**Background**

An outdoor and gadget brand that sells online needs a foldable quadcopter with a camera for first-time pilots. It travels in a jacket or day bag and is sold with spare battery packs. In this class, most returns are for worn drives, broken propellers and parts damaged in the parcel. The maker is a toy moulder and assembler.

**Goals**

- 15 minutes of hovering on one charge, from a 3.7 V nominal supply, drawing no more than 24 W.
- Less than 250 g ready to fly, the weight class with the lightest rules for owners.
- Folded, with its propellers on, it fits a carton insert of 170 x 130 x 75 mm.
- The pilot can turn the view from level to straight down in flight.
- The owner changes the battery by hand, without tools, and cannot push it home upside down.
- The owner can replace a broken blade with one small screwdriver.
- Factory cost of at most 35 US dollars with one battery, for a shop price near 90.

**Constraints**

- 100,000 a year.
- A landing with drift pushes one front foot back and inward with 10 N. Nothing may break.
- A thumb presses on the middle of the back with 30 N while the craft is unfolded or the battery changed. Nothing may crack.
- Charging is from a 5 V USB-C lead, and must stop when the cell is colder than 0 °C or hotter than 45 °C.
- Use is indoors and outdoors in calm, dry weather.
- Each mould may have one slide at most.
- The final assembly line has screwdrivers and glue, but does no soldering.

**Design reasoning**

**Aiming for fifteen minutes on 24 W**

Hovering for 15 minutes at 24 W takes 6 Wh, or 1.6 Ah at 3.7 V. I take one 2 Ah pouch cell, which at that power would leave about a fifth in reserve. A second cell in parallel adds 39 g. The craft would stay under 250 g, but hover power grows with weight to the power 1.5, so 24 W would become about 32 W.

I budget 170 g. The pieces add up to an estimated 186 g: body 69, pack 50, arms with stators 42, rotors 20, camera 5. I size the lift for 186 g, or 0.46 N a rotor. A 120 mm propeller then needs 1.9 W of ideal power, 7.5 W for all four. Video module and main board take 1.9 W of the 24, so drive and blades must be 34% efficient. Propellers of 90 mm would fold smaller, but need 22.1 x 120/90 + 1.9 = 31 W.

Brushed motors are cheaper, but their brushes wear, and worn drives come back as returns. I buy 1503 brushless outrunners of 4000 KV that turn the propellers directly. They give 2.4 mN m an ampere, so the 6 mN m of a hover takes 2.5 A at the motor, and full throttle at 4.5 A gives 11 mN m. I estimate 0.84 N a rotor at full throttle, 3.4 N in all, which is 1.8 times the weight.

**Arms that pass over each other**

The fold pivots stand 90 mm apart along each flank. If front and rear arms folded in one plane, they would share that length: 45 mm each, or 35 mm from pivot to motor. Left and right motors would then stand about 110 mm apart, and 120 mm propellers would collide.

So the arms fold at two levels. The rear arms, 93 mm to the motor, swing forward first. The front arms, 88 mm to the motor, then swing back above them. Both turn 113°. The top of a rear rotor lies at 41.4 mm and the front arm's underside at 42.4 mm, so as drawn they pass with 1 mm to spare. This is why the propeller hub's disc is only 1.45 mm thick. Each blade swings on its own shoulder screw and lies back along the body.

**A fold that stays open**

Each arm turns on a hollow 6 mm post in a 6.2 mm bore. A screw goes up through the post into the upper shell, so the four pivots also close the body. A wave washer takes up the end play. Its 0.15 mm of remaining travel over a 9 mm seat lets the front motor move up or down by about 1.5 mm. The rear motor moves as far and can then touch the front arm in folding, so the washers' travel must be cut before release.

An acetal hairpin drops into a V notch in the arm's hub, open and folded. I estimate 0.13 N m to fold an open arm, or 1.5 N by hand at the motor. Every rotor turns the way its arm folds, so the motor's reaction presses the arm against its open stop. The rear arms have a second stop, a lug under the hub that meets a block on the hull.

**Box arms and long front legs**

Carbon tubes would be stiffer, but need separate end fittings and bonding jigs, and the cost aim rules them out. The arms are ABS mouldings with a wire channel open to one side. One slide forms the channel. A bonded cover closes it and makes the section a box, which resists twisting far better than an open channel.

The rotors at the front sit high, so the front legs are 40 mm long. They are tapered tubes with 1.05 mm walls. The landing load of 10 N puts about 0.4 N m into the top of a leg, roughly 15 MPa beside its light window, where ABS yields at about 40. Two webs carry the bending to the screws that also hold the motor.

The push runs at 30° to the arm, so its lever about the fold pivot is 88 x sin 30° = 44 mm, which makes 0.44 N m. The detent gives way at 0.13, so the arm folds at about 3 N. A push square to the arm needs only half that. That is too little for a landing with the rotors turning, so before release the detent must be made to hold more than 0.44 N m, or 5 N by hand at the motor. It would have to be over three times as strong, and would wear faster; pawl, posts and hub have to be worked out for it. The model still has the detent that gives way at 0.13 N m.

**A back that takes a thumb**

The top panel lies on five frames of the shell. Under the thumb they are 7.5 mm apart. A strip 12 mm wide, taken as 1.0 mm thick everywhere, sees 30 x 7.5/4 = 56 N mm, or 28 MPa. Its screws come from below, so none shows from above.

**Looking down**

A gimbal with two or three axes costs more than this price allows. One 2 g servo tilts the head, and the firmware steadies the craft. The servo sits inside the head with its output keyed into a fixed cheek, so no linkage is needed. The head weighs 5 g, and even at 10 mm from the axis that is 0.5 mN m, against the 7 mN m that the servo can hold. The leads hang in a 24 mm loop behind the head, and full tilt uses 17 of it. A guard stands on each side.

For the same price reason, a small camera in the belly holds position, in place of a satellite receiver.

**A pack that goes in one way**

The pack slides in from the tail on a deck. It has about 0.4 mm of play a side between the rails, which closes to 0.1 mm before the power blades enter their funnels. It lands on two pads before the plug bottoms. Two rails on its lid pass notches in the tail; upside down, they meet the sill. A sprung tongue on the lid latches it. The pack carries its own USB-C charger, which reads a thermistor in the cell. Full throttle takes about 19 A, through a 30 A plug and a 40 A protection board.

**Moulds, wires and assembly**

At 100,000 a year, injection moulding suits every structural piece. ABS serves the body and arms, polycarbonate the lenses, nylon the blades and hubs. Rubber tips are pressed in moulds and the rear foot pads are die-cut. Body and arms are drafted along their pull.

Motor wires run inside the arms and leave between the hub's two rings, close to the axis, so folding hardly moves them. A fork in the hull pinches their sleeve. The leads of motors, lights, servo, nose sensor and video module end in keyed plugs. Soldered joints, such as the battery socket's leads on the main board, are made on the bench.

Arms, camera head, canopy and pack are built separately. The hull takes the main board, the camera head and guards, then washers, arms and pawls, then the nose parts, plugs and deck. The canopy goes on with six screws from below, and the pack slides in last. For service, two screws release a propeller's hub and both blades.

**Check against the brief**

- Hover power: missed by about 3 W. At 7200 rpm, 6 mN m is 4.5 W a shaft, and 2.5 A loses 1.8 W in the 0.28 ohm that 9700 rpm at 4.5 A implies. Four motors and the electronics take 27 W. Better blades or motors of lower resistance must save the difference.
- Hover time: to be tested. At 27 W, 15 minutes use 91% of the cell.
- Mass: met, at an estimated 186 g against 250, though 16 g over my own budget.
- Folded size: met, at 151 x 118 x 65 mm over battery grip and stowed blades, against 170 x 130 x 75.
- View: met, 0 to 90° down.
- Battery change: met. Upside down, pack and rails need 20.0 mm, and the opening has 18.8. The feel of the latch is to be tested.
- Blade change: met, with one small screwdriver for two screws.
- 10 N on a foot: not met yet, and to be tested once the detent holds. The leg has margin, but the arm folds at about 3 N, and a turning blade may then touch the shell.
- 30 N on the middle of the back: met by calculation for the panel, 28 MPa against about 40. Nearer the nose the frames are 13 to 14 mm apart, and the same sum gives about 50 MPa. But only the bottoms of the narrow grooves are as thin as 1.0 mm, and the floor between them is 1.37 mm. Taken as 1.25 mm, the strip has a section modulus of 12 x 1.25²/6 = 3.1 mm³, and 30 x 14/4 = 105 N mm makes 34 MPa. A thumb there is still to be tested. The frames are only 4.2 mm deep at the panel's screws, and must be worked out there.
- Charging: to be tested. The charger is specified for 5 V USB-C, with a stop outside 0 to 45 °C. At 0.5 A it takes more than four hours.
- One slide a mould, and no soldering on the line: met. An arm's channel, a leg's window or a guard's screw holes take one slide.
- Calm, dry weather, indoors and out: to be tested, above all how the belly camera holds position over grass.
- Cost: not costed. Parts, moulding and assembly must be priced against 35 US dollars before release. ABS box arms, one tilt axis and position held by camera serve it.

Other weak spots: the owner must fold the rear arms first, and must push an opened arm the last few degrees home. The arms need marks for both. Lift of 1.8 times the weight leaves little for wind.

design.py (build123d, millimetres) builds the pieces and their assembly, and ends with product, the parts list, where each made piece names the folder of its shop programs. Its other words: bodies: what moves as one, the first standing still; joins: how the copies of a body hold; joints: a tree, each at 0 in the pose drawn; after: joints that move first; holds_by: the pair that keeps a setting, or hand, or load; lifted: off the floor for this move; stops: copies that meet at the end of a range; followers: pushed along until they touch; cables: drawn only; order: each copy with the way it comes from, and how far; show: about six seconds of the product at work; comes_out: pulls right out; bends: pressed aside as the other moves; limbs: a latch, tab or flap that bends as part of its piece; yearly: how many are made in a year; spec: the ratings, loads, sizes and flows of such a product; drives: what moves each axis; tools: tool points with their payload; balances: it walks, flies, swims or balances. Part 1 of 3:

FILE: design.py
"""Folding brushless camera quadcopter. The nose points to -y; +x is the drone's left side."""

import math
from dataclasses import dataclass
from functools import cache

from build123d import *


# ---- Mouldings and their screws
WALL = 1.1
RIB, SHELL_RIB = 1.0, 1.25
DRAFT = 1.0
RIB_DRAFT = 0.6
FAR = 120  # reaches past any piece
LEAD_IN = 0.3  # chamfer on posts, bores and spigots
RELIEF, LINE_W = 0.25, 0.5  # depth of the styling steps and lines, and a line's width
SCREW_D, SCREW_L, PILOT, CLEAR, BOSS = 1.7, 5, 1.3, 1.9, 3.8  # thread-forming
SMALL_D, SMALL_L, SMALL_LONG, SMALL_PILOT, SMALL_CLEAR, SMALL_BOSS = 1.4, 4, 6, 1.1, 1.6, 3.2

# ---- Upper shell. Rows: y, crown, edge of the back (x, z), knee (x, z) and fullness of the shoulder, crease (x, z), ear edge (x, z)
SHELL_ROWS = [
    (-90, 0.2, 10.0, 54.6, 31.0, 54.4, 0.90, 31.0, 46.0, 31.2, 41.0),
    (-76, 0.2, 10.0, 59.0, 31.0, 59.2, 0.90, 31.0, 47.5, 31.2, 42.5),
    (-62, 0.2, 10.0, 61.9, 30.9, 62.2, 0.90, 31.0, 48.0, 31.2, 43.0),
    (-50, 0.3, 10.0, 63.2, 29.8, 62.8, 0.80, 30.9, 48.0, 31.1, 43.0),
    (-41, 0.4, 10.0, 63.8, 27.4, 63.2, 0.73, 30.3, 48.6, 30.6, 43.0),
    (-35, 0.4, 10.0, 64.1, 24.0, 63.5, 0.69, 28.0, 51.6, 28.4, 43.0),
    (-30, 0.4, 10.0, 64.3, 20.0, 63.7, 0.67, 24.0, 56.5, 24.6, 43.0),
    (-24, 0.4, 10.0, 64.5, 17.0, 63.9, 0.67, 21.0, 59.2, 21.8, 43.0),
    (-15, 0.4, 10.2, 64.6, 15.0, 64.0, 0.67, 18.7, 61.0, 20.5, 43.0),
    (-6, 0.4, 10.7, 64.6, 14.4, 63.8, 0.67, 17.4, 61.5, 20.4, 42.0),
    (6, 0.5, 11.4, 64.2, 14.3, 63.0, 0.67, 16.7, 61.1, 22.3, 39.2),
    (18, 0.5, 11.7, 63.6, 14.4, 62.1, 0.67, 16.6, 60.0, 26.1, 37.0),
    (29, 0.5, 11.6, 62.9, 14.5, 60.8, 0.67, 16.8, 58.0, 30.7, 35.6),
    (33, 0.5, 11.6, 62.6, 14.6, 60.3, 0.67, 16.8, 57.2, 31.8, 35.4),
    (46, 0.5, 11.5, 61.4, 14.7, 58.1, 0.67, 17.1, 54.2, 31.8, 35.8),
    (58, 0.5, 11.2, 59.9, 14.8, 55.8, 0.67, 17.5, 51.0, 31.6, 35.6),
]
SHELL_STEP, SHELL_EXTRA = 3.7, 0.15  # the curved walls are a little thicker than the flat ones
FLANK_HOLLOW = 0.24
SEAM_LOW, SEAM_HIGH = 28.2, 50.4
SEAM = [(FAR, SEAM_LOW), (17, SEAM_LOW), (-8, 38.7), (-18, 43.4), (-24.8, 43.4), (-25.6, SEAM_HIGH), (-FAR, SEAM_HIGH)]  # (y, z)
TAIL_SIDE = [(55.2, 15), (53.0, 51.5), (50.8, 58.6), (42.0, 64.0)]  # (y, z)
TAIL_PLAN = [(36, 44.8), (26, 52.6), (12, 55.8)]  # (x, y) at the seam
VENT_Y, VENT_SIZE, VENT_SEAT_Z = 12, (19.4, 4.0), 62.4
GRILLE_SLOTS, GRILLE_PITCH, GRILLE_H = 9, 2.0, 0.8
SUNK_FIELD = [(11.0, -9), (10.4, 15)]  # (x, y), from the panel to the vent
# Ribs of each half reach across the seam behind the other's wall: y, inner x, outer x
SHELL_FINGERS, HULL_FINGERS, FINGER_L = [(-13.5, 17.0, 19.3), (2, 17.0, 20.0)], [(-6, 17.0, 19.1), (12, 20.2, 22.6)], 2.5

# ---- Nose: a front face and two headlight facets, all leaning back
LIP_Z, CHIN_Z = 42.8, 40.2
NOSE_SIDE = [(-86.2, 38), (-84.5, 48.6), (-83.4, 51.4), (-81.4, 53.9), (-77.5, 55.7), (-60, 66)]  # (y, z)
FACET_TURN = 40.5
FACET_SIDE = [(-81.0, 38), (-71.1, 56.4), (-69.6, 58.6), (-67.4, 60.2), (-64.4, 61.4), (-52, 66)]  # (y, z), turned by FACET_TURN
FASCIA_TOP = 56.2
FASCIA_EDGE = [(15.8, 51.0), (17.6, 55.0), (19.4, FASCIA_TOP), (40, FASCIA_TOP)]  # (x, z)
FASCIA_STEP_Z = 48.4
HEADLIGHT = [(21.0, 45.0), (23.3, 45.0), (22.7, 49.9), (25.2, 49.9), (25.9, 45.0), (28.6, 45.0), (28.2, 55.0), (20.7, 55.0), (20.1, 54.2)]  # (x, z)
LENS_FLANGE = [(20.0, 44.2), (29.2, 44.2), (28.8, 55.6), (19.6, 55.6)]
FASCIA_LINES = [((18.3, LIP_Z), (16.6, 51.0)), ((29.9, 43.6), (29.4, 55.4))]  # (x, z), either side of a headlight
SENSOR_Z, SENSOR_SIZE, SENSOR_RIM, EYE_PITCH, EYE_D = 44.6, (6.0, 3.3), 1.0, 2.8, 2.3
SENSOR_BODY, SENSOR_Y = (8, 2.4), -83.5  # width and depth, and its front
NOSE_SCREW, NOSE_BOSS, NOSE_SPIGOT, LUG_Z, LUG_W = (13, -79.9), 4.4, 3.1, (44.0, 45.2), 5.4  # through chin and fascia into the panel

# ---- Top panel
PANEL_EDGE = [(12.0, -8), (12.3, -16), (12.9, -24), (13.9, -32), (15.7, -40), (18.7, -48), (23.1, -56), (27.3, -62), (33, -70)]
PANEL_T, PANEL_GAP = 1.25, 0.1
CHANNEL_HALF, CHANNEL_R, CHANNEL_CREST = 11.0, 220, (-12, 64.2)  # the ribbed floor is an arc about its crest (y, z)
GROOVES, GROOVE_PITCH, GROOVE_SIZE, GROOVE_END = 5, 4.6, (1.2, 0.35), -77.2
PANEL_BORDER, BROW = 1.4, [(7.5, -77.0), (11.5, -77.9), (14.4, -80.2), (16.2, -83.4)]  # the sunk band round its edge, and the line over the nose
PANEL_SCREW_YS = (-21, -47)
BRIDGE_YS, BRIDGE_Z, BRIDGE_H = (-13.5, *PANEL_SCREW_YS, -34, -61), 52, 1.6  # frames under the panel, their lower edge, and the web under a screw

# ---- Lower hull. Rows: y, and the point (x, z) that the wall runs through from the belly's corner
BELLY_Z, BELLY_HALF, BELLY_R, BELLY_END = 10, 17.8, 2.5, 21
KEEL_ROWS = [(-62, 19.0, 50), (-40, 19.6, 50), (-25, 21.3, 43.4), (-15, 20.5, 42), (-6, 20.5, 37.9), (6, 22.4, 32.8), (17, 25.8, 28.2), (BELLY_END + 2, 28.2, 28.2)]
KEEL_FRONT = [(-58.0, 50), (-49.0, 15.4), (-41.5, 7)]  # (y, z)
TRAY_PLAN = [(19.8, -85.9), (30.8, -76.8), (30.8, -39), (24.4, -19), (12, -19)]
TRAY_ROOM_END = -38.5
EAR_Z, EAR_TOP = 17.8, 19.8
EAR_PLAN = [(14, 13), (20.5, 19.4), (27.6, 22.3), (32.0, 32.5), (32.6, 43.5), (31.5, 48.2), (25.9, 52.4), (17, 54.3)]
WIRE_PASS = (18, 20.1, 19.6, 21.6)  # blunts the corner where belly and ear meet, beside the rear motor's wires: x from, to, y from, to
STOP_RIB = (21.6, -19.9, 46)  # inner x, y, top
STOP_FIN = [(20.0, 33), (21.6, 35), (23.2, 37.6), (24.2, CHIN_Z + 0.5), (20.2, CHIN_Z + 0.5)]  # (x, z), under the rib
STOP_FLANGE = (4.2, 12)  # along the open front arm
CHIN_PAD = [(14.4, -66), (30.2, -66), (30.2, -38), (18.8, -38), (18.8, -56), (14.4, -56)]  # thickens the chin round a front pivot
FOOT_AT, FOOT_SIZE, FOOT_DRAFT = (14.6, 41), (4.6, 12), 3.5
PAD_SIZE, PAD_R, PAD_T = (4.4, 11.8), 1.5, 2
BUTTON_AT, BUTTON_D, BUTTON_PROUD, BUTTON_RIM = (0, -22), 6, 0.4, (10, 0.9)  # the rim's bore and height
FLOW_AT, MODULE_W = (0, 9), 8
BELLY_VENTS = [(0, -40 + 3 * i) for i in range(4)]
CAMERA_WAY, CAMERA_WAY_SIZE = (0, -58.6), (13, 4.4)  # passes the servo's plug and the ribbon's end
GUARD_X, GUARD_T = 16.8, 3.6
GUARD_OUTLINE = [(-49.3, 15.3), (-76.2, 15.3), (-83.0, 33.0), (-82.6, CHIN_Z), (-55.8, CHIN_Z)]  # (y, z)
GUARD_WINDOWS = [[(-53.6, 18.0), (-62.3, 18.0), (-67.4, 35.6), (-58.2, 35.6)], [(-65.8, 18.0), (-74.4, 18.0), (-79.5, 31.8), (-78.4, 35.6), (-70.9, 35.6)]]
GUARD_BEAD = (0.35, 1.6)  # down the front bar: height, width
GUARD_SCREW_YS = (-62.5, -71)

# ---- Arms, each drawn along +x from its pivot with the cover toward +y
FOLD = 113
POST_D, HUB_BORE, SEAT_D = 6, 6.2, 9
WASHER_T, WASHER_FREE, WASHER_ROOM, WAVES = 0.15, 0.44, 0.3, 3  # lifts the hub against the shell with 9 N, and springs back from flat
STOP_RADII, STOP_TURN, STOP_LUG_ARC, STOP_BLOCK_ARC = (4.8, 7.1), -100, 45, 40  # a lug under each rear hub meets a block of the hull when the arm is open
STOP_ROOM, STOP_PLAY = 0.25, 0.2  # under the lug, and degrees between lug and block
COVER_LUG_XS, COVER_LUG = (21, 43, 63), (7, 2, 1.2)  # length, depth, thickness
SPIGOT, POST_FLOOR, HEAD_ROOM, HUB_WEB = 0.8, 1.2, 3.7, 1.9
ARM_DRAFT, ARM_EDGE, FLANGE, COVER_T, REBATE = 1.2, 0.8, 1.4, 1.2, 0.3
POD_D, POD_H, POD_WALL, POD_RECESS, POD_DECK, CAP_T = 20.2, 9.8, 1.2, 2.5, 1.2, 1.0


@dataclass(frozen=True)
class Arm:
    pivot: tuple  # of the left arm
    heading: float  # of the left arm, open
    hand: int  # 1: the left arm folds anticlockwise
    motor: tuple
    half: float  # half the width
    hub_r: float
    rows: tuple  # x, bottom, top on the closed side, top on the cover's side
    ceiling: tuple  # of the wire channel: (x, z)
    scallop: tuple  # floor and outline of the sunk triangle near the root
    cover: tuple  # from x, to x
    pod_z: float
    pod_turn: float  # of the leg and the motor's screws
    pawl_turn: float  # where the pawl stands round the left hub
    sleeve: tuple  # round the left arm's wires: x, y, the way they run


FRONT = Arm(pivot=(25, -47), heading=-31.5, hand=1, motor=(88, 0), half=5.2, hub_r=6,
            rows=((0, 42.4, 50.15, 50.15), (19.5, 42.4, 50.3, 50.3), (26, 42.3, 50.6, 52.6), (70, 41.5, 48.9, 49.7)),
            ceiling=((-9, 48.5), (27, 48.5), (29, 49.3), (70, 47.7), (75, 47.5)),
            scallop=(49.7, ((26.5, 3.9), (11.5, -2.2), (11.5, -3.2), (23, -3.2))), cover=(7, 82),
            pod_z=40.6, pod_turn=-30, pawl_turn=218, sleeve=(11.5, -46, 180))
REAR = Arm(pivot=(24, 43), heading=30.7, hand=-1, motor=(93, -3), half=4, hub_r=7.5,
           rows=((0, 21.2, 27.95, 27.95), (11, 21.2, 27.95, 27.95), (27, 21.2, 29.6, 29.6), (33, 20.3, 30.4, 30.4), (75, 20.6, 29.0, 29.0)),
           ceiling=((-9, 26.5), (34, 26.5), (35, 28.6), (75, 27.4), (80, 27.2)),
           scallop=(28.1, ((33, 6), (32.6, 2.8), (20, -3.0), (20, -5), (9, -5), (9, 6))), cover=(8.4, 89.0),
           pod_z=21.0, pod_turn=0, pawl_turn=208, sleeve=(18.3, 25, 270))
FRONT_SHELF = FRONT.rows[0][1] - 0.7  # the floor of the front slots
NECK = ((18, 0.0), (15, 0.15), (12, 0.6), (9, 1.7), (6, 3.3))  # distance from the motor, flare a side
TICK = (14, 5.0, 0.7, 0.3)  # groove across the arm: distance from the motor, length, width, depth

# ---- Fold detent: a hairpin of 6 N/mm whose nose lies in a V notch of both rings. An open arm leaves its stop at about 0.05 N m and folds at about 0.13
NOTCH_DEPTH, NOTCH_RAMP = 0.85, 0.7  # the ramp bends the pawl aside as it is put in
NOTCH_FLANKS = (40, 55)  # to the rim: for folding, and for opening. Folding draws the nose into its notch, so that flank is the flatter
PAWL_H, PAWL_T, PAWL_GAP, PAWL_PRELOAD, PAWL_BLUNT = 6.8, 1.6, 0.4, 0.55, 0.3  # the pivot's play takes 0.15 of the preload
PAWL_TIP_T, PAWL_GUSSET = 1.0, (0.7, 1.5)  # its arm thins toward the nose, so that it bends evenly; the gusset's width and length
EYE_BORE, PAWL_WEB = SMALL_BOSS + 0.1, 1.1
PAWL_EYE_R = EYE_BORE / 2 + PAWL_WEB
PAWL_BEND, PAWL_SCREW = (2.9, 13.5), (6.2, 4.5)  # its two eyes: outward of the hub's rim, and along it the way the arm folds

# ---- Strain relief: each arm's wires run through a sleeve that a fork of the hull pinches
SLEEVE_BORE, SLEEVE_D, SLEEVE_L, FORK_SLOT, FORK_T = 2.4, 3.4, 4, 3.0, 1.1

# ---- Front legs. Sections: z, middle, depth, width, corner
LEG_TOP, LEG_END = (FRONT.pod_z - CAP_T, 4.2, 8.8, 12.0, 3.2), (2.6, 3.3, 4.4, 7.0, 1.9)
LEG_WALL = 1.05
LEG_WINDOW = (21, 38.8, 5.6, 8.6)  # from z, to z, width below, width above
LENS_END_GAP, LENS_SEAT = 0.15, 0.5
LEG_WEB = (12.4, 5.5, 5.9)  # two webs carry the leg's bending to its screws: length, y, height
TIP_PLUG, TIP_GRIP = 4, 0.1  # the plug widens upward like the leg, and so locks itself

# ---- Motors (1503, nine slots, twelve poles); z = 0 on the mounting face
BELL_D, BELL_Z, BELL_TOP, BELL_PLATE, BELL_RING = 18, 3.0, 9.6, 1.6, 0.5
BASE_D, BASE_T, TUBE_D, MOTOR_BOLT_R, MOTOR_M = 16, 2.0, 6.4, 6, 1.6
STATOR_D, STACK_Z, STACK_H, SLOTS, POLES = 15, 3.9, 3, 9, 12
SHAFT_D, BEARING_D, BEARING_W, BEARING_ZS, CLIP_RELIEF = 2, 5, 2.5, (0.6, 4.9), 5
MOTOR_SCREW_L, CAP_SCREW_L = 3, 4
LEAD_WAY = (-5.9, 4.2, 4.4)  # the leads' opening in base and pod: middle, length, width

# ---- Propellers. Blade rows: x, leading edge, trailing edge, height on the pivot's line, pitch, thickness
HUB_D, BLADE_PIVOT, ROOT_T, ROOT_R, BLADE_PLAY = 14, 4.5, 1.9, 2.6, 0.15
HUB_T = 1.45  # 1 mm under the front arm as it folds over the rear hub
BLADE_ROWS = [(1.2, 1.9, -1.9, 0.9, 0, 1.5), (4, 2.2, -2.3, 0.9, 3, 1.5), (7.5, 2.9, -3.6, 1.05, 8, 1.35), (10, 3.7, -5.2, 1.35, 12, 1.3), (13, 4.6, -7.4, 1.4, 17.5, 1.25), (18, 5.3, -9.4, 1.3, 20, 1.15),
              (27, 5.2, -9.3, 1.3, 18, 1.05), (37, 4.3, -7.6, 1.3, 15.5, 0.95), (46, 2.9, -5.8, 1.3, 13.5, 0.85), (52, 1.2, -4.8, 1.4, 12.5, 0.8), (55.4, -1.4, -4.0, 1.5, 12, 0.7)]
BLADE_EDGE, BLADE_STEP = 0.5, 5.4
SHOULDER_D, SHOULDER_L, BLADE_THREAD_L, BLADE_HEAD = 2.5, 2.9, 1.5, (3.6, 0.6)  # the blades' pivot screws seat on the bell
BLADE_STOP, BLADE_SWING, BLADE_STOWED, STOW_OUTBOARD = (5.6, 1.6), (-96, 100), 82, 15  # the hub's stop pins: radius, diameter
BLADE_HEADINGS = {"front left": -64, "front right": -53, "rear left": -58, "rear right": -54}

# ---- Camera; the head is drawn about its tilt axis
TILT_AT, TILT = (0, -67.5, 28), 90
HEAD_W, HEAD_Z0, HEAD_Z1, HEAD_R, HEAD_FRONT, HEAD_BACK, HEAD_WALL = 20, -12, 7.4, 2.8, 9, 4.2, 1.1
LENS_AT, LENS_RING_D, LENS_RING_H, GLASS_D, GLASS_T, BARREL_D = (-3.4, -3.7), 11.4, 1.2, 8.6, 0.5, 7  # M7 lens barrel
STRIP_AT, STRIP_SIZE, STRIP_RIM = (6.7, -4.3), (3.0, 6.3), 1.05
HEAD_BROW = 1.8  # bevel along the front's top edge
HEAD_SCREWS, HEAD_SCREW_Y = [(-7.4, 4.9), (7.4, 4.9)], 3.2
HEAD_WAY, HEAD_WAY_Z, LEAD_LOOP = (10.2, 3.0), 4.65, (6.4, 10, -2.2)  # the leads' window, and their loop behind the head: y down, y up, z
SERVO_X, SERVO_T, SERVO_L, SERVO_NECK_D, SPLINE_D, SPLINE_FLAT, SPLINE_L = (-7, 7.5), 6.2, 13.5, 5.6, 3, 2.4, 3
CHEEK_X0, CHEEK_X1, CHEEK_R, TRUNNION_D = 10.4, 14.6, 7.8, 3
CHEEK_TIE = (14.2, -7)  # (y, z) of the screw that ties the cheeks

# ---- Boards and modules
VOLTS = 3.7
BOARD_SIZE, BOARD_AT, BOARD_T, BOARD_HOLES = (31, 60), (0, -12, 17), 1.0, (24.6, 53.6)
BOARD_TONGUE = (20, 4.5)  # at its front, for the supply switch
SWITCH_H, SWITCH_BODY_H, SWITCH_TRAVEL, BUTTON_GAP = 2.5, 1.5, 0.4, 0.3  # the switch clicks at 0.25
BUTTON_STROKE, BAROMETER_AT = BUTTON_GAP + SWITCH_TRAVEL, (7.5, 0)
SUPPLY_PADS, AERIAL_AT = [(7.6, -32.1), (7.6, -27.2)], (8.35, 27)  # on the main board, like the sockets
MOTOR_SOCKET, SIDE_SOCKET_X, VIDEO_SOCKET = (12.6, 17.9), 13.3, (0, -21.4)
HEADLIGHT_SOCKET_Y, LEG_SOCKET_Y, SIGNAL_SOCKET_Y = -6.1, -0.7, 5.35
LIGHT_PADS, CELL_PADS, THERMISTOR_PAD, CHARGE_LAMP = [(-0.9, 5.1), (0.9, 5.1)], [(-1.8, 3.6), (-6.2, 3.6)], (-11.4, -0.6), (0.6, -0.3)
LIGHT_SIZE, THIN_BOARD_T = (4.6, 13), 0.8
LIGHT_SEAT = (-30.5, -69.4, 47.0)  # foot of the headlight board, in the facet's directions
LIGHT_RIB_PITCH, LEG_LIGHT_Z = 9.4, 30.5
VIDEO_SIZE, VIDEO_AT, VIDEO_HOLES = (20, 17), (0, -70.5, 45.2), [(-7.5, -6), (7.5, 6)]
CHARGE_SIZE, CHARGE_AT, CHARGE_HOLES = (26.4, 12.6), (0, -10, 42.6), [(-10.6, 3.6), (3.6, 4.0)]


@dataclass(frozen=True)
class Connector:
    """A keyed socket for the main board with its poles along x; the plug is pressed in from above."""
    poles: int
    pitch: float
    size: tuple
    wall: float
    mated: float  # height with the plug in
    pins_y: float

    def pole(self, k):
        return (k - (self.poles - 1) / 2) * self.pitch


PLUG_GRIP = 0.015
MOTOR_CONNECTOR = Connector(3, 2.5, (9.6, 5.2, 2.6), 0.8, 4.6, -1.4)
LIGHT_CONNECTOR = Connector(2, 1.25, (4.25, 3.2, 4.2), 0.5, 5.7, -0.45)
SIGNAL_CONNECTOR = Connector(3, 1.25, (5.5, 3.2, 4.2), 0.5, 5.7, -0.45)

# ---- Battery and its deck
DECK_Z, DECK_T, RAIL_TOP, DECK_SINK = SEAM_LOW + 0.1, 1.1, 39, 1.6
DECK_SCREWS = [(-4.5, 26), (4.5, 26), (0, 47)]
DECK_RIB_Y = -12
PACK_W, PACK_Y0, PACK_Y1, PACK_H, PACK_WALL, PACK_PLAY = 29, -17.5, 60, 18.5, 1.0, 0.3
PACK_Z = DECK_Z + DECK_T
PACK_TOP = PACK_Z + PACK_H
GUIDE_YS = (2, 34)
CELL_SIZE, CELL_Y = (26, 61, 14), 28  # a pouch 58 long, and 3 for its protection board
KEY_X, KEY_SIZE = 9, (1.0, 1.5)  # rails on the lid: upside down, they meet the sill
GRIP_END, GRIP_TOP, GRIP_RIBS = 64.6, (44, 36.4), [(59.4, 0.5), (61.6, 0.5), (64.0, 1.2)]  # its top at root and end; ribs: y, height
PACK_VENTS, PACK_VENT, LAMP_HOLE = [(4.5, -14.2), (4.5, -11.6), (4.5, -9.0)], (4.5, 1.2), 1.6  # over and under the charger
DIRECTOR = (0.5, 0.3)  # the weld's energy director: base, height
TOWER_Y, CENTRING, CENTRED_PLAY, STOP_PAD_X = -23.2, (-10, -3), 0.1, 11.2  # the socket's tower; the rails close in between these two y
LATCH_W, LATCH_T, LATCH_ROOT, LATCH_END, LATCH_BARB, LATCH_PRESS = 12, 1.8, 40, 62.5, 1.1, 5.7  # lets go at about 5 N
THUMB_RIBS = [(57.6, 1.6), (59.8, 2.4), (62.0, 3.2)]  # y, height
PLUG_X, PLUG_SIZE, BLADE_PITCH = -4, (11, 6, 3.5), 5
MATING_GAP, BLADE_L, BLADE_LEAD, SOCKET_EARS = 0.3, 4.3, 0.5, (14, -3.3, -2.1)  # ears: width, from y, to y
USB_SIZE = (9.4, 3.6)  # opening for a USB-C socket


# ---------------------------------------------------------------- Features that the pieces share
def slope(angle):
    return math.tan(math.radians(angle))


def turned(point, angle, about=(0, 0)):
    c, s = math.cos(math.radians(angle)), math.sin(math.radians(angle))
    return about[0] + c * point[0] - s * point[1], about[1] + s * point[0] + c * point[1]


def pair(*points):
    """Each point, and its twin on the other side."""
    return [(side * p[0], *p[1:]) for p in points for side in (1, -1)]


def both_sides(half):
    return [*half, *[(-x, y) for x, y in reversed(half)]]


def oblong(x0, x1, y0, y1):
    return [(x0, y0), (x1, y0), (x1, y1), (x0, y1)]


def centred(width, length):
    return oblong(-width / 2, width / 2, -length / 2, length / 2)


def along(line, x):
    """The height of a polyline over x."""
    line = sorted(line)
    (x0, y0), (x1, y1) = next((s for s in zip(line, line[1:]) if x <= s[1][0]), line[-2:])
    return y0 + (y1 - y0) * (x - x0) / (x1 - x0)


def mitres(points):
    """For each corner of an outline, the step that moves both its sides outward by 1."""
    sides = list(zip(points, [*points[1:], points[0]]))
    way = math.copysign(1, sum(a[0] * b[1] - b[0] * a[1] for a, b in sides))
    normals = [(way * (b[1] - a[1]) / math.dist(a, b), way * (a[0] - b[0]) / math.dist(a, b)) for a, b in sides]
    return [tuple((p + q) / (1 + m[0] * n[0] + m[1] * n[1]) for p, q in zip(m, n)) for m, n in zip([normals[-1], *normals], normals)]


def grown(points, by):
    return [(x + by * dx, y + by * dy) for (x, y), (dx, dy) in zip(points, mitres(points))]


def eased(rows, step):
    """Rows at even steps, on curves that pass through the given rows and never overshoot them."""
    rates = [[(v - u) / (b[0] - a[0]) for u, v in zip(a, b)] for a, b in zip(rows, rows[1:])]
    slopes = [rates[0], *([2 * p * q / (p + q) if p * q > 0 else 0 for p, q in zip(a, b)] for a, b in zip(rates, rates[1:])), rates[-1]]
    count, out = round((rows[-1][0] - rows[0][0]) / step), []
    for i in range(count + 1):
        at = rows[0][0] + (rows[-1][0] - rows[0][0]) * i / count
        k = max(j for j in range(len(rows) - 1) if rows[j][0] <= at)
        h = rows[k + 1][0] - rows[k][0]
        t = (at - rows[k][0]) / h
        out.append([(1 + 2 * t) * (1 - t) ** 2 * a + t * (1 - t) ** 2 * h * p + t * t * (3 - 2 * t) * b + t * t * (t - 1) * h * q
                    for a, b, p, q in zip(rows[k], rows[k + 1], slopes[k], slopes[k + 1])])
    return out


def curves(*spans):
    """A closed wire of lines (two points) and Bezier curves (more)."""
    return Wire([Edge.make_line(*s) if len(s) == 2 else Edge.make_bezier(*s) for s in spans])


SIDE = Plane.YZ  # outlines in (y, z), drawn along x
END = Plane.XZ  # outlines in (x, z), drawn toward the nose
FACET = Plane(origin=(0, 0, 0), x_dir=(*turned((0, 1), FACET_TURN), 0), z_dir=(*turned((1, 0), FACET_TURN), 0))  # SIDE, turned to the left headlight


def prism(outline, start, stop, plane=Plane.XY, draft=0.0, r=0.0):
    """An outline drawn from start to stop along the plane's normal; it narrows by the draft, and r rounds its corners."""
    shrink = abs(stop - start) * slope(draft)
    rings = [[Vector(*p, level) for p in ring] for ring, level in ((outline, start), (grown(outline, -shrink), stop))]
    ends = [Face(Wire.make_polygon(ring)) for ring in rings]
    if r:
        ends = [face.fillet_2d(radius, face.vertices()) for face, radius in zip(ends, (r, r - shrink))]
    if not draft:
        solid = Solid.extrude(ends[0], (0, 0, stop - start))
    elif r:
        solid = Solid.make_loft([face.outer_wire() for face in ends], ruled=True)
    else:
        solid = Solid(Shell([*ends, *(Face(Wire.make_polygon([rings[0][i - 1], rings[0][i], rings[1][i], rings[1][i - 1]])) for i in range(len(outline)))]))
    return solid.transform_shape(plane.reverse_transform)


def post(d, start, stop, plane=Plane.XY, draft=0.0, at=(0, 0)):
    """A round of diameter d at start, drawn to stop along the plane's normal; it narrows by the draft."""
    seat = Plane(origin=(*at, start), x_dir=(1, 0, 0), z_dir=(0, 0, stop - start))
    length = abs(stop - start)
    solid = Solid.make_cone(d / 2, d / 2 - length * slope(draft), length, seat) if draft else Solid.make_cylinder(d / 2, length, seat)
    return solid.transform_shape(plane.reverse_transform)


class Prism(BasePartObject):
    def __init__(self, *sizes, mode=Mode.ADD, **options):
        super().__init__(prism(*sizes, **options), mode=mode)


class Post(BasePartObject):
    def __init__(self, *sizes, mode=Mode.ADD, **options):
        super().__init__(post(*sizes, **options), mode=mode)


class Pin(BasePartObject):
    """A post whose end at stop is chamfered."""

    def __init__(self, d, start, stop, plane=Plane.XY, draft=0.0, mode=Mode.ADD):
        edge = stop - math.copysign(LEAD_IN, stop - start)
        tip = post(d - 2 * abs(edge - start) * slope(draft), edge, stop, plane, 45)
        super().__init__(post(d, start, edge, plane, draft).fuse(tip), mode=mode)


class Mouth(BasePartObject):
    """The chamfer of a bore of diameter d that opens at level and goes in the way of +1 or -1."""

    def __init__(self, d, level, way, plane=Plane.XY, size=LEAD_IN):
        super().__init__(post(d + 2 * size, level, level + way * (size + 0.1), plane, 45), mode=Mode.SUBTRACT)


def ribbon(line, width):
    """The outline of a band along a polyline that runs mostly along x."""
    return [*((x, y + width / 2) for x, y in line), *((x, y - width / 2) for x, y in reversed(line))]


def twins(*solids):
    return [s for solid in solids for s in (solid, solid.mirror(Plane.YZ))]


def other_hand(part, plane=Plane.XZ):
    with BuildPart() as twin:
        add(part)
        mirror(about=plane, mode=Mode.REPLACE)
    return twin.part


def arm_point(arm, x, y, folded=0):
    """Where a point of the left arm lies in plan."""
    return turned((x, arm.hand * y), arm.heading + arm.hand * folded, arm.pivot)


def hub_span(arm):
    return arm.rows[0][1] - 0.1, arm.rows[0][2] + 0.1


def hub_middle(arm):
    return sum(hub_span(arm)) / 2


def post_top(arm):
    return hub_span(arm)[1]


def pawl_point(arm, spot):
    return turned((arm.hub_r + spot[0], arm.hand * spot[1]), arm.pawl_turn, arm.pivot)


def sleeve_place(arm):
    """The middle of the left sleeve, with +x along its wires."""
    x, y, turn = arm.sleeve
    return Pos(x, y, hub_middle(arm)) * Rot(0, 0, turn)


def stop_sector(inner, root, tip, start, arc):
    """A piece of a ring round a rear pivot, from the angle start anticlockwise. Its round faces are drafted, and its ends square."""
    outer, lean = STOP_RADII[1], abs(tip - root) * slope(DRAFT)
    with BuildPart() as sector:
        with BuildSketch(END):
            Polygon((inner, root), (outer, root), (outer - lean, tip), (inner + lean, tip), align=None)
        revolve(axis=Axis.Z, revolution_arc=arc)
    return sector.part.rotate(Axis.Z, start)


def motor_z(arm):
    return arm.pod_z + POD_H - POD_RECESS


# ---------------------------------------------------------------- Upper shell, top panel and nose
@cache
def canopy(inset=0.0):
    """The smooth body that shell, panel and fascia are cut from: back, shoulders, hollow flanks and ears."""
    rows, nets = eased(SHELL_ROWS, SHELL_STEP), []
    for y, crown, xt, zt, xk, zk, full, xc, zc, xe, ze in rows:
        half = [(xt, zt), (xt + full * (xk - xt), zt + full * (zk - zt)), (xc + full * (xk - xc), zc + full * (zk - zc)), (xc, zc),
                (xc + FLANK_HOLLOW * (xe - xc), ze + FLANK_HOLLOW * (zc - ze)), (xe, ze), (xe + (ze - EAR_Z) * slope(DRAFT), EAR_Z)]
        nets.append([(0, zt + 2 * crown), *both_sides(half)])
    sections = []
    for k, net in enumerate(nets):
        before, after = max(k - 1, 0), min(k + 1, len(rows) - 1)
        points = []
        for p, m, a, b in zip(net, mitres(net), nets[before], nets[after]):
            lean = ((b[0] - a[0]) * m[0] + (b[1] - a[1]) * m[1]) / math.hypot(*m) / (rows[after][0] - rows[before][0])
            points.append((p[0] - inset * math.hypot(1, lean) * m[0], rows[k][0], max(p[1] - inset * math.hypot(1, lean) * m[1], EAR_Z)))
        for i in (7, 8):
            points[i] = (*points[i][:2], EAR_Z + inset)
        sections.append(curves([points[14], points[0], points[1]], *(points[i:j + 1] for i, j in ((1, 4), (4, 6), (6, 7), (7, 8), (8, 9), (9, 11), (11, 14)))))
    return Solid.make_loft(sections)


def nose_outline(profile):
    return [*profile, (FAR, profile[-1][1] + 5), (FAR, 0), (profile[0][0] - 1, 0)]


def behind(profile, inset, plane):
    """All that lies behind a nose profile."""
    return prism(grown(nose_outline(profile), -inset), -2 * FAR, 2 * FAR, plane)


@cache
def ends(inset=0.0):
    """The faceted room between nose and tail."""
    with BuildPart() as room:
        Prism(grown([*NOSE_SIDE, *reversed(TAIL_SIDE), (NOSE_SIDE[0][0] - 1, TAIL_SIDE[0][1])], -inset), -40, 40, SIDE)
        for facet in twins(behind(FACET_SIDE, inset, FACET)):
            add(facet, mode=Mode.INTERSECT)
        Prism(grown(both_sides([(36, -FAR), *TAIL_PLAN]), -inset), SEAM_LOW - 2, 70, draft=DRAFT, mode=Mode.INTERSECT)
    return room.part


@cache
def upper_body(inset=0.0, extra=0.0):
    with BuildPart() as body:
        add(canopy(inset + extra))
        add(ends(inset), mode=Mode.INTERSECT)
    return body.part


def below_seam(lift=0.0):
    return prism([*((y, z + lift) for y, z in SEAM), (-FAR, -FAR), (FAR, -FAR)], -FAR, FAR, SIDE)


@cache
def ahead_of_walls():
    """Where the side walls end: all that lies ahead of the fascia's back."""
    back = grown(nose_outline(FACET_SIDE), -WALL)[:3]
    y_at = lambda z: along([p[::-1] for p in back], z)
    facet = prism([(y_at(LIP_Z), LIP_Z), back[1], (y_at(FASCIA_TOP), FASCIA_TOP), (y_at(FASCIA_TOP), 66), (-FAR, 66), (-FAR, LIP_Z)], -60, 60, FACET)
    brow = both_sides([(FASCIA_EDGE[2][0] + 2, -FAR), (FASCIA_EDGE[2][0] + 2, NOSE_SIDE[4][0] + 4)])
    return [*twins(facet), prism(brow, LIP_Z, FAR)]


def panel_plan(gap, z0):
    """The top panel's waisted outline, upward from z0."""
    with BuildPart() as plan:
        with BuildSketch(Plane.XY.offset(z0)):
            with BuildLine():
                edge = [(x - gap, y - gap) for x, y in PANEL_EDGE]
                Spline(edge)
                Spline([(-x, y) for x, y in edge])
                Line(pair(edge[0]))
                Polyline(both_sides([edge[-1], (edge[-1][0], -FAR)]))
            make_face()
        extrude(amount=20, dir=(0, 0, 1))
    return plan.part


@cache
def vent_opening():
    return Pos(0, VENT_Y) * prism(centred(*VENT_SIZE), VENT_SEAT_Z - 1, 70, r=1.2)


def battery_opening():
    key = [Pos(x, 0) * prism(oblong(-KEY_SIZE[0], KEY_SIZE[0], 49, 60), PACK_TOP + KEY_SIZE[1] + PACK_PLAY, PACK_TOP) for x in (-KEY_X, KEY_X)]
    return prism(oblong(-PACK_W / 2 - PACK_PLAY, PACK_W / 2 + PACK_PLAY, 49, 60), PACK_TOP + PACK_PLAY, EAR_Z, draft=-RIB_DRAFT).fuse(*key)


def seam_z(y):
    return along(SEAM[1:5], y)


def seam_finger(y, inner, outer, way, thickness, root):
    """A rib on the left flank that reaches across the seam, up (1) or down (-1), with a lead-in at its tip."""
    seam, tip = seam_z(y), seam_z(y) + way * FINGER_L
    with BuildPart() as finger:
        Prism(oblong(inner, 32, y - thickness / 2, y + thickness / 2), tip, root, draft=-RIB_DRAFT)
        Prism([(outer, seam - way * 0.3), (outer - 0.1, seam + way), (outer - 1, tip + way * 0.1), (40, tip + way * 0.1), (40, seam - way * 0.3)], -FAR, FAR, END, mode=Mode.SUBTRACT)
    return finger.part


@cache
def make_upper_shell():
    with BuildPart() as inside:
        for arm in (FRONT, REAR):
            with Locations(*pair(arm.pivot)):
                Post(BOSS, post_top(arm), 66, draft=-RIB_DRAFT)
                Pin(BOSS, post_top(arm), post_top(arm) - SPIGOT)
                Prism(centred(SEAT_D + 6, SHELL_RIB), post_top(arm), 66, draft=-RIB_DRAFT)
                Prism(centred(SHELL_RIB, SEAT_D + 3), post_top(arm), 66, draft=-RIB_DRAFT)
        with Locations([(0, y) for y in BRIDGE_YS]):
            Prism(centred(64, SHELL_RIB), BRIDGE_Z, 66, draft=-RIB_DRAFT)
        with Locations([(0, y) for y in PANEL_SCREW_YS]):
            Post(BOSS + 2.4, BRIDGE_Z, 66, draft=-RIB_DRAFT)
        with Locations((PLUG_X - 2.5, PANEL_SCREW_YS[0])):  # keeps the battery socket in its slots
            Prism(centred(5, SHELL_RIB - 0.1), PLUG_Z + PLUG_SIZE[2] + 0.1, BRIDGE_Z, draft=-RIB_DRAFT)
        with Locations(*pair(*((PACK_W / 2 + 3, y) for y in GUIDE_YS))):  # guides over the battery
            Prism(centred(12, SHELL_RIB), PACK_TOP + PACK_PLAY, 66, draft=-RIB_DRAFT)
        add(twins(*(seam_finger(*finger, -1, RIB, BRIDGE_Z) for finger in SHELL_FINGERS)))
        with Locations((0, VENT_Y)):  # seat of the grille
            Prism(grown(centred(*VENT_SIZE), 1.2), VENT_SEAT_Z, 66, r=2)
        add(upper_body(WALL / 2), mode=Mode.INTERSECT)
    with BuildPart() as frames:  # the panel lies on them from edge to edge
        for y in BRIDGE_YS:
            with Locations((0, y)):
                Prism(centred(2 * along([p[::-1] for p in PANEL_EDGE], y) + 1.6, SHELL_RIB), FASCIA_TOP - 0.5, 66, draft=RIB_DRAFT)
        with Locations([(0, y) for y in PANEL_SCREW_YS]):
            Prism(centred(BOSS + 0.6, BOSS), BRIDGE_Z, 66, draft=-RIB_DRAFT, mode=Mode.SUBTRACT)
        add(panel_body(PANEL_T), mode=Mode.INTERSECT)
    with BuildPart() as field:
        Prism(both_sides(SUNK_FIELD), VENT_SEAT_Z, 70)
        add(canopy(RELIEF), mode=Mode.SUBTRACT)
    with BuildPart() as shell:
        add(upper_body())
        add(upper_body(WALL, SHELL_EXTRA), mode=Mode.SUBTRACT)
        add([below_seam(), *ahead_of_walls()], mode=Mode.SUBTRACT)
        add(inside.part)
        add([panel_plan(0, FASCIA_TOP), vent_opening(), battery_opening()], mode=Mode.SUBTRACT)
        add(field.part, mode=Mode.SUBTRACT)
        add(frames.part)
        for arm in (FRONT, REAR):
            with Locations(*pair(arm.pivot)):
                Post(PILOT, post_top(arm) - SPIGOT, post_top(arm) + SCREW_L + 1.5, mode=Mode.SUBTRACT)
        with Locations([(0, y) for y in PANEL_SCREW_YS]):
            Post(CLEAR, SEAM_HIGH, FASCIA_TOP, mode=Mode.SUBTRACT)
            Post(BOSS, FASCIA_TOP - BRIDGE_H, SEAM_HIGH, mode=Mode.SUBTRACT)
    return shell.part


def channel_axis():
    return Axis((0, CHANNEL_CREST[0], CHANNEL_CREST[1] - CHANNEL_R), (1, 0, 0))


def channel_angle(y):
    return math.degrees(math.asin((CHANNEL_CREST[0] - y) / CHANNEL_R))


@cache
def channel(inset=0.0):
    """The sunk middle of the top panel."""
    crest_y, crest_z = CHANNEL_CREST
    half, floor = CHANNEL_HALF + 0.3 * inset, crest_z - 1.1 * inset
    with BuildPart() as room:
        with BuildSketch(END.offset(-crest_y)):
            Polygon(both_sides([(half, floor), (half + 7, floor + 6)]), align=None)
        revolve(axis=channel_axis(), revolution_arc=channel_angle(NOSE_SIDE[0][0]))
        if inset:
            extrude(room.faces().filter_by(Plane.XZ).sort_by(Axis.Y)[-1], amount=inset)
    return room.part


def under_fascia_edge(lift=0.0):
    return prism(both_sides([*((x - lift, z + lift) for x, z in FASCIA_EDGE), (FASCIA_EDGE[-1][0] - lift, LIP_Z)]), -10, FAR, END)


@cache
def panel_body(inset=0.0):
    with BuildPart() as body:
        add(upper_body(inset))
        add(channel(inset), mode=Mode.SUBTRACT)
    return body.part


@cache
def make_top_panel():
    crest_y, crest_z = CHANNEL_CREST
    with BuildPart() as lines:  # the border and the brow
        add(panel_plan(-1, SEAM_HIGH))
        add(panel_plan(PANEL_BORDER, SEAM_HIGH), mode=Mode.SUBTRACT)
        Prism(ribbon(sorted(pair(*BROW)), 1.3 * LINE_W), SEAM_HIGH, 66)
        add(panel_body(RELIEF), mode=Mode.SUBTRACT)
    with BuildPart() as nose_bosses:  # they also back the fascia's top edge
        with Locations(pair(NOSE_SCREW)):
            Post(NOSE_BOSS, LUG_Z[1], FASCIA_TOP, draft=-DRAFT)
            Pin(NOSE_SPIGOT, LUG_Z[1], LUG_Z[0] + 0.1)
        add(panel_body(WALL / 2), mode=Mode.INTERSECT)
    with BuildPart() as panel:
        add(panel_body())
        add(panel_body(PANEL_T), mode=Mode.SUBTRACT)
        add(panel_plan(PANEL_GAP, SEAM_HIGH), mode=Mode.INTERSECT)
        add(under_fascia_edge(), mode=Mode.SUBTRACT)
        add(lines.part, mode=Mode.SUBTRACT)
        add(nose_bosses.part)
        with Locations(pair(NOSE_SCREW)):
            Post(PILOT, LUG_Z[0], FASCIA_EDGE[0][1] + 1.5, draft=RIB_DRAFT, mode=Mode.SUBTRACT)
        with BuildSketch(END.offset(-crest_y)):
            with Locations((0, crest_z)), GridLocations(GROOVE_PITCH, 1, GROOVES, 1):
                Polygon(both_sides([(GROOVE_SIZE[0] / 2 - 0.25, -GROOVE_SIZE[1]), (GROOVE_SIZE[0] / 2 + 0.05, 0.1)]), align=None)
        revolve(axis=channel_axis(), revolution_arc=channel_angle(GROOVE_END), mode=Mode.SUBTRACT)
        for y in PANEL_SCREW_YS:
            floor = crest_z - CHANNEL_R * (1 - math.cos(math.radians(channel_angle(y))))
            Post(BOSS, FASCIA_TOP, floor - 0.6, draft=-DRAFT, at=(0, y))
            Post(PILOT, FASCIA_TOP, floor - WALL - GROOVE_SIZE[1] / 2, draft=RIB_DRAFT, at=(0, y), mode=Mode.SUBTRACT)
    return panel.part


def nose_y(z):
    return along([p[::-1] for p in NOSE_SIDE], z)


def lug_holes(start=LIP_Z):
    return [post(NOSE_SPIGOT + 0.15, LUG_Z[1] + 0.3, start, draft=-RIB_DRAFT, at=at) for at in pair(NOSE_SCREW)]


def sensor_arch(by, y0, y1):
    """Round the nose sensor's snout, and open below."""
    width, height = SENSOR_SIZE
    return prism(oblong(-width / 2 - by, width / 2 + by, CHIN_Z - 1, SENSOR_Z + height / 2 + by), -y0, -y1, END, r=height / 2 - 0.1 + by)


@cache
def make_fascia():
    with BuildPart() as lines:
        for (x0, z0), (x1, z1) in FASCIA_LINES:
            add(twins(prism([(x0 - LINE_W / 2, z0), (x0 + LINE_W / 2, z0), (x1 + LINE_W / 2, z1), (x1 - LINE_W / 2, z1)], 60, FAR, END)))
        add(ends(RELIEF), mode=Mode.SUBTRACT)
    with BuildPart() as fascia:
        add(upper_body())
        add(ends(WALL), mode=Mode.SUBTRACT)
        add(sensor_arch(SENSOR_RIM, nose_y(SENSOR_Z) + 0.6, nose_y(SENSOR_Z) - 0.6))
        add(under_fascia_edge(), mode=Mode.INTERSECT)
        Prism(oblong(-16.4, 16.4, FASCIA_STEP_Z - LINE_W / 2, FASCIA_STEP_Z + LINE_W / 2), -nose_y(FASCIA_STEP_Z) - 0.2, FAR, END, mode=Mode.SUBTRACT)
        add(lines.part, mode=Mode.SUBTRACT)
        add([sensor_arch(0.1, SENSOR_Y + 1, -FAR), *twins(prism(HEADLIGHT, 60, FAR, END, r=0.5))], mode=Mode.SUBTRACT)
        with Locations(pair((NOSE_SCREW[0], 0))):  # lugs
            Prism(oblong(-LUG_W / 2, LUG_W / 2, *LUG_Z), -nose_y(LUG_Z[0]) - WALL / 2, -NOSE_SCREW[1] - LUG_W / 2, END, draft=RIB_DRAFT)
        add(lug_holes(), mode=Mode.SUBTRACT)
    return fascia.part


@cache
def make_left_headlight_lens():
    with BuildPart() as flange:
        Prism(LENS_FLANGE, 60, FAR, END)
        add(behind(FACET_SIDE, WALL, FACET), mode=Mode.INTERSECT)
    with BuildPart() as lens:
        Prism(grown(HEADLIGHT, -0.05), 60, FAR, END, r=0.5)
        add(behind(FACET_SIDE, -0.1, FACET), mode=Mode.INTERSECT)
        add(flange.part)
        add(behind(FACET_SIDE, WALL + 1.0, FACET), mode=Mode.SUBTRACT)
    return lens.part


def make_right_headlight_lens():
    return other_hand(make_left_headlight_lens(), Plane.YZ)


def make_vent_grille():
    with BuildPart() as grille:
        with BuildSketch():
            RectangleRounded(VENT_SIZE[0] + 2.4, VENT_SIZE[1] + 2.4, 2)
        extrude(amount=-1.0)
        with BuildSketch():
            RectangleRounded(VENT_SIZE[0] - 0.2, VENT_SIZE[1] - 0.2, 1.1)
        extrude(amount=GRILLE_H)
        with BuildSketch():
            with GridLocations(GRILLE_PITCH, 1, GRILLE_SLOTS, 1):
                SlotOverall(2.2, 1.05, rotation=90)
        extrude(amount=2, both=True, mode=Mode.SUBTRACT)
    return grille.part

# ---------------------------------------------------------------- Lower hull
@cache
def keel(inset=0.0):
    """The belly, whose walls flare up to the seam."""
    sections = []
    for y, x, z in eased(KEEL_ROWS, 6):
        wall = lambda level: (BELLY_HALF + (x - BELLY_HALF) * (level - BELLY_Z - BELLY_R) / (z - BELLY_Z - BELLY_R), level)
        net = grown(both_sides([(BELLY_HALF - BELLY_R, BELLY_Z), wall(BELLY_Z), wall(BELLY_Z + BELLY_R), wall(SEAM_HIGH + 4)]), -inset * (1 + 0.06 * (y > 0)))
        points = [(px, y, BELLY_Z + inset if i in (0, 1, 6, 7) else pz) for i, (px, pz) in enumerate(net)]
        sections.append(curves(points[0:3], points[2:4], points[3:5], points[4:6], points[5:8], [points[7], points[0]]))
    with BuildPart() as belly:
        add(Solid.make_loft(sections))
        Prism(grown([*KEEL_FRONT, (BELLY_END - 0.2, 7), (BELLY_END + 0.6, 56), (KEEL_FRONT[0][0] - 1.5, 56)], -inset), -FAR, FAR, SIDE, mode=Mode.INTERSECT)
    return belly.part


@cache
def hull_body(inset=0.0, tray_end=0):
    with BuildPart() as tray:
        Prism(grown(both_sides(TRAY_PLAN), -inset), CHIN_Z + inset, SEAM_HIGH + 2, draft=-DRAFT)
        Prism(oblong(-FAR, FAR, tray_end, FAR), 0, FAR, mode=Mode.SUBTRACT)
    with BuildPart() as body:
        add([keel(inset), tray.part])
        Prism(grown(both_sides(EAR_PLAN), -inset), EAR_Z + inset, SEAM_HIGH, draft=-DRAFT)
        with Locations(*pair(FOOT_AT)):
            Prism(grown(centred(*FOOT_SIZE), -inset), PAD_T + inset, EAR_Z + inset + 0.3, draft=-FOOT_DRAFT, r=1.6 - inset)
    return body.part


def arm_slot(arm, floor, by=0.0):
    """The room that the left arm sweeps; its two walls are the arm's stops."""
    half = arm.half + 0.02 - (arm.rows[0][1] - floor) * slope(RIB_DRAFT)
    outline = [arm_point(arm, 0, -half), arm_point(arm, 60, -half), arm_point(arm, 90, 0, FOLD / 2), arm_point(arm, 60, half, FOLD), arm_point(arm, 0, half, FOLD)]
    return prism(grown(outline, by), floor - by, SEAM_HIGH + 6, draft=-RIB_DRAFT)


def post_bores():
    """The screws' ways up the hollow pivot posts and the bosses in the chin."""
    pivots = [post(HEAD_ROOM, floor, post_top(arm) - SPIGOT - POST_FLOOR, draft=RIB_DRAFT, at=at) for arm, floor in ((FRONT, CHIN_Z - 1), (REAR, EAR_Z - 1)) for at in pair(arm.pivot)]
    return [*pivots, *(post(HEAD_ROOM, CHIN_Z - 1, LUG_Z[0] - POST_FLOOR, draft=RIB_DRAFT, at=at) for at in pair(NOSE_SCREW))]


def light_holder():
    """An upright for the left headlight's board, which stands in the notches of two ribs."""
    (x, y, z), chin = LIGHT_SEAT, CHIN_Z + WALL / 2
    with BuildPart() as holder:
        with Locations((x - LIGHT_RIB_PITCH / 2, y), (x + LIGHT_RIB_PITCH / 2, y)):
            Prism(oblong(-RIB / 2, RIB / 2, -THIN_BOARD_T - RIB, 0.5), z + 0.7, chin, draft=-RIB_DRAFT)
            Prism(oblong(-RIB, RIB, -THIN_BOARD_T - 0.1, 0.5), z, z + 1, mode=Mode.SUBTRACT)
        Prism(oblong(x - LIGHT_RIB_PITCH / 2 - 0.8, x + LIGHT_RIB_PITCH / 2 + 0.8, y + 0.05, y + 1.0), z + LIGHT_SIZE[0], chin, draft=-RIB_DRAFT)
    return holder.part.rotate(Axis.Z, FACET_TURN)


def sensor_cradle():
    """Two corners that the nose sensor drops between; the fascia shuts it in."""
    half, back = SENSOR_BODY[0] / 2 + 0.1, SENSOR_Y + SENSOR_BODY[1] + 0.1
    corner = [(half, SENSOR_Y), (half + RIB, SENSOR_Y), (half + RIB, back + RIB), (half - 2, back + RIB), (half - 2, back), (half, back)]
    return twins(prism(corner, SENSOR_Z, CHIN_Z + WALL / 2, draft=-RIB_DRAFT))


def wire_fork(arm, start, stop):
    """A rib across the left arm's wires, slotted for their sleeve."""
    top = SLEEVE_D / 2 + 0.5
    with BuildPart() as fork:
        Prism(oblong(-FORK_T / 2, FORK_T / 2, start, stop), top, BELLY_Z - hub_middle(arm), draft=-RIB_DRAFT)
        Prism(centred(SLEEVE_L, FORK_SLOT), 0, top, draft=-RIB_DRAFT, mode=Mode.SUBTRACT)
        Post(FORK_SLOT, -SLEEVE_L, SLEEVE_L, SIDE, mode=Mode.SUBTRACT)
    return sleeve_place(arm) * fork.part


def light_seat(side):
    """Where a headlight's board stands, facing its lens."""
    x, y, z = LIGHT_SEAT
    return Rot(0, 0, side * FACET_TURN) * Pos(side * x, y, z + LIGHT_SIZE[0] / 2) * Rot(90 - RIB_DRAFT, 0, 0) * Rot(0, 0, side * 90)


def board_screws():
    return [(BOARD_AT[0] + x * BOARD_HOLES[0] / 2, BOARD_AT[1] + y * BOARD_HOLES[1] / 2) for x in (-1, 1) for y in (-1, 1)]


def video_screws():
    return [(VIDEO_AT[0] + x, VIDEO_AT[1] + y) for x, y in VIDEO_HOLES]


def chin_screws():
    return pair(*((GUARD_X, y) for y in GUARD_SCREW_YS), ((CHEEK_X0 + CHEEK_X1) / 2, TILT_AT[1]))


@cache
def make_lower_hull():
    belly, chin, ear = BELLY_Z + WALL / 2, CHIN_Z + WALL / 2, EAR_Z + WALL / 2  # where bosses and ribs take root
    with BuildPart() as slot_walls:
        add(twins(arm_slot(REAR, EAR_TOP, WALL)))
        Prism(oblong(-FAR, FAR, REAR.pivot[1] - REAR.hub_r - 1.5, 0), EAR_Z, FAR, draft=RIB_DRAFT, mode=Mode.INTERSECT)
        flange = [arm_point(FRONT, *p) for p in oblong(*STOP_FLANGE, -FRONT.half - WALL - 0.1, -FRONT.half + 0.3)]  # backs the front arm's open stop
        add(twins(prism(flange, CHIN_Z, SEAM_HIGH + 2, draft=RIB_DRAFT)))
    with BuildPart() as room:
        add(hull_body(WALL, TRAY_ROOM_END))
        add(slot_walls.part, mode=Mode.SUBTRACT)
    with BuildPart() as ribs:
        with Locations(*pair((BOARD_SIZE[0] / 2 + 4.3, DECK_RIB_Y))):
            Prism(centred(7, RIB), DECK_Z, BELLY_Z, draft=-RIB_DRAFT)
        add(twins(*(seam_finger(*finger, 1, RIB, BELLY_Z) for finger in HULL_FINGERS)))
        add(keel(WALL / 2), mode=Mode.INTERSECT)
    with BuildPart() as forks:
        prong = FORK_SLOT / 2 + FORK_T
        add(twins(wire_fork(FRONT, -prong, 13), wire_fork(REAR, -prong, prong + 1)))
        add(hull_body(WALL / 2), mode=Mode.INTERSECT)
    with BuildPart() as hull:
        add(hull_body())
        add(room.part, mode=Mode.SUBTRACT)
        add(below_seam(), mode=Mode.INTERSECT)
        add(ahead_of_walls(), mode=Mode.SUBTRACT)
        add(twins(arm_slot(FRONT, FRONT_SHELF), arm_slot(REAR, EAR_TOP)), mode=Mode.SUBTRACT)
        add(twins(prism(oblong(*WIRE_PASS), EAR_Z + WALL, SEAM_LOW + 1, draft=-7)), mode=Mode.SUBTRACT)
        stop_in, stop_y, stop_top = STOP_RIB
        stop_x = along([arm_point(FRONT, x, FRONT.half + 0.02, FOLD)[::-1] for x in (0, 60)], stop_y - WALL / 2)
        add(twins(prism(oblong(stop_in, stop_x, stop_y - 0.7, stop_y + 0.7), FRONT_SHELF - 0.2, stop_top, draft=RIB_DRAFT)))
        add(twins(prism(STOP_FIN, 0, FAR, END) & prism(oblong(0, FAR, stop_y - 0.6, stop_y + 0.6), STOP_FIN[-1][1], STOP_FIN[0][1], draft=RIB_DRAFT)))
        add([ribs.part, forks.part, *twins(prism(CHIN_PAD, chin, FRONT_SHELF))])
        for arm, floor in ((FRONT, chin), (REAR, ear)):  # pivots and the pawls' posts
            seat = hub_span(arm)[0] - WASHER_ROOM
            with Locations(*pair(arm.pivot)):
                Post(SEAT_D, seat, floor, draft=-DRAFT)
                Pin(POST_D, seat, post_top(arm), draft=RIB_DRAFT)
                Post(BOSS + 0.2, post_top(arm) - SPIGOT, FAR, mode=Mode.SUBTRACT)
                Mouth(BOSS + 0.2, post_top(arm), -1, size=0.2)
                Post(CLEAR, floor, FAR, mode=Mode.SUBTRACT)
            with Locations(*pair(pawl_point(arm, PAWL_SCREW), pawl_point(arm, PAWL_BEND))):
                top = hub_middle(arm) - PAWL_WEB / 2
                Pin(SMALL_BOSS + 2 * (top - floor) * slope(RIB_DRAFT), floor, top, draft=RIB_DRAFT)
                Post(SMALL_PILOT, top, top - SMALL_L, mode=Mode.SUBTRACT)
        block = stop_sector(SEAT_D / 2 - 0.5, ear, hub_span(REAR)[0] - WASHER_ROOM, REAR.heading - STOP_TURN + STOP_PLAY, STOP_BLOCK_ARC)
        add(twins(Pos(*REAR.pivot) * block))  # the rear arms' open stops
        with Locations(pair(NOSE_SCREW)):
            Post(HEAD_ROOM + 2, LUG_Z[0], chin, draft=-RIB_DRAFT)
            Post(CLEAR, CHIN_Z, LUG_Z[0], mode=Mode.SUBTRACT)
        add(post_bores(), mode=Mode.SUBTRACT)
        for places, top, floor in ((board_screws(), BOARD_AT[2], belly), (DECK_SCREWS, DECK_Z - DECK_SINK, ear)):
            with Locations(places):
                Post(BOSS, top, floor, draft=-RIB_DRAFT)
                Post(PILOT, top, top - SCREW_L, draft=RIB_DRAFT, mode=Mode.SUBTRACT)
        with Locations(video_screws()):
            Post(SMALL_BOSS, VIDEO_AT[2], chin, draft=-RIB_DRAFT)
            Post(SMALL_PILOT, VIDEO_AT[2], CHIN_Z + WALL, mode=Mode.SUBTRACT)
        add([*twins(light_holder()), *sensor_cradle()])
        with Locations(BUTTON_AT):  # a rim keeps the carrying hand off the button
            Post(BUTTON_RIM[0] + 2 * WALL, BELLY_Z, BELLY_Z - BUTTON_RIM[1], draft=10)
            Post(BUTTON_RIM[0] - 0.6, BELLY_Z, BELLY_Z - BUTTON_RIM[1], draft=-20, mode=Mode.SUBTRACT)
        with Locations(FLOW_AT):
            Prism(centred(MODULE_W + 2.2, MODULE_W + 2.2), belly, BELLY_Z + WALL + 1.5)
            Prism(centred(MODULE_W + 0.2, MODULE_W + 0.2), BELLY_Z + WALL, BOARD_AT[2], mode=Mode.SUBTRACT)
            Post(BARREL_D - 1.8, 0, BOARD_AT[2], mode=Mode.SUBTRACT)
        with BuildSketch(Plane.XY.offset(BELLY_Z - 1)):
            with Locations(BUTTON_AT):
                Circle(BUTTON_D / 2 + 0.15)
            with Locations(BELLY_VENTS):
                Rectangle(16, 1.4)
        extrude(amount=WALL + 1.5, mode=Mode.SUBTRACT)
        with BuildSketch(Plane.XY.offset(CHIN_Z - 1)):
            with Locations(chin_screws()):
                Circle(SMALL_CLEAR / 2)
        extrude(amount=WALL + 1.5, mode=Mode.SUBTRACT)
        with Locations(chin_screws()):
            Post(SMALL_BOSS, CHIN_Z + WALL, FRONT_SHELF, mode=Mode.SUBTRACT)
        with Locations(CAMERA_WAY):  # flared both ways, so that the leads bend over no sharp edge
            for face in (CHIN_Z, CHIN_Z + WALL):
                Prism(centred(*CAMERA_WAY_SIZE), chin, face, draft=-30, r=1.5, mode=Mode.SUBTRACT)
    return hull.part


def make_foot_pad():
    with BuildPart() as pad:
        with BuildSketch():
            RectangleRounded(*PAD_SIZE, PAD_R)
        extrude(amount=PAD_T)
    return pad.part


def guard_pilots(stop=CHIN_Z):
    return [post(SMALL_PILOT, CHIN_Z - SMALL_L + 0.4, stop, at=(0, y)) for y in GUARD_SCREW_YS]


@cache
def make_camera_guard():
    with BuildPart() as guard:
        Prism(GUARD_OUTLINE, 0, GUARD_T / 2, SIDE, r=0.8)
        chamfer(guard.faces().sort_by(Axis.X)[-1].edges(), 0.5)
        (foot_y, foot_z), *bar = GUARD_OUTLINE[1:4]
        bar = [(along([(foot_z, foot_y), bar[0][::-1]], foot_z + 1), foot_z + 1), *bar]
        Prism([*((y - GUARD_BEAD[0], z) for y, z in bar), *((y + 1, z) for y, z in reversed(bar))], 0, GUARD_BEAD[1] / 2, SIDE)
        for window in GUARD_WINDOWS:
            Prism(window, 0, GUARD_T / 2, SIDE, draft=-6, r=0.6, mode=Mode.SUBTRACT)
        mirror(about=Plane.YZ)
        add(guard_pilots(), mode=Mode.SUBTRACT)
    return guard.part


def make_power_button():
    top = BOARD_AT[2] - SWITCH_H - BUTTON_GAP - BELLY_Z
    with BuildPart() as button:
        Post(BUTTON_D, WALL, -BUTTON_PROUD)
        chamfer(button.edges().sort_by(Axis.Z)[0], 0.3)
        Post(BUTTON_D + 2.4, WALL, 2 * WALL)
        Prism(centred(4.6, 1.2), WALL, top + SWITCH_H - SWITCH_BODY_H - SWITCH_TRAVEL, draft=RIB_DRAFT)  # its two horns meet the switch's body
        Prism(centred(2.4, 2), top, FAR, mode=Mode.SUBTRACT)
    return button.part
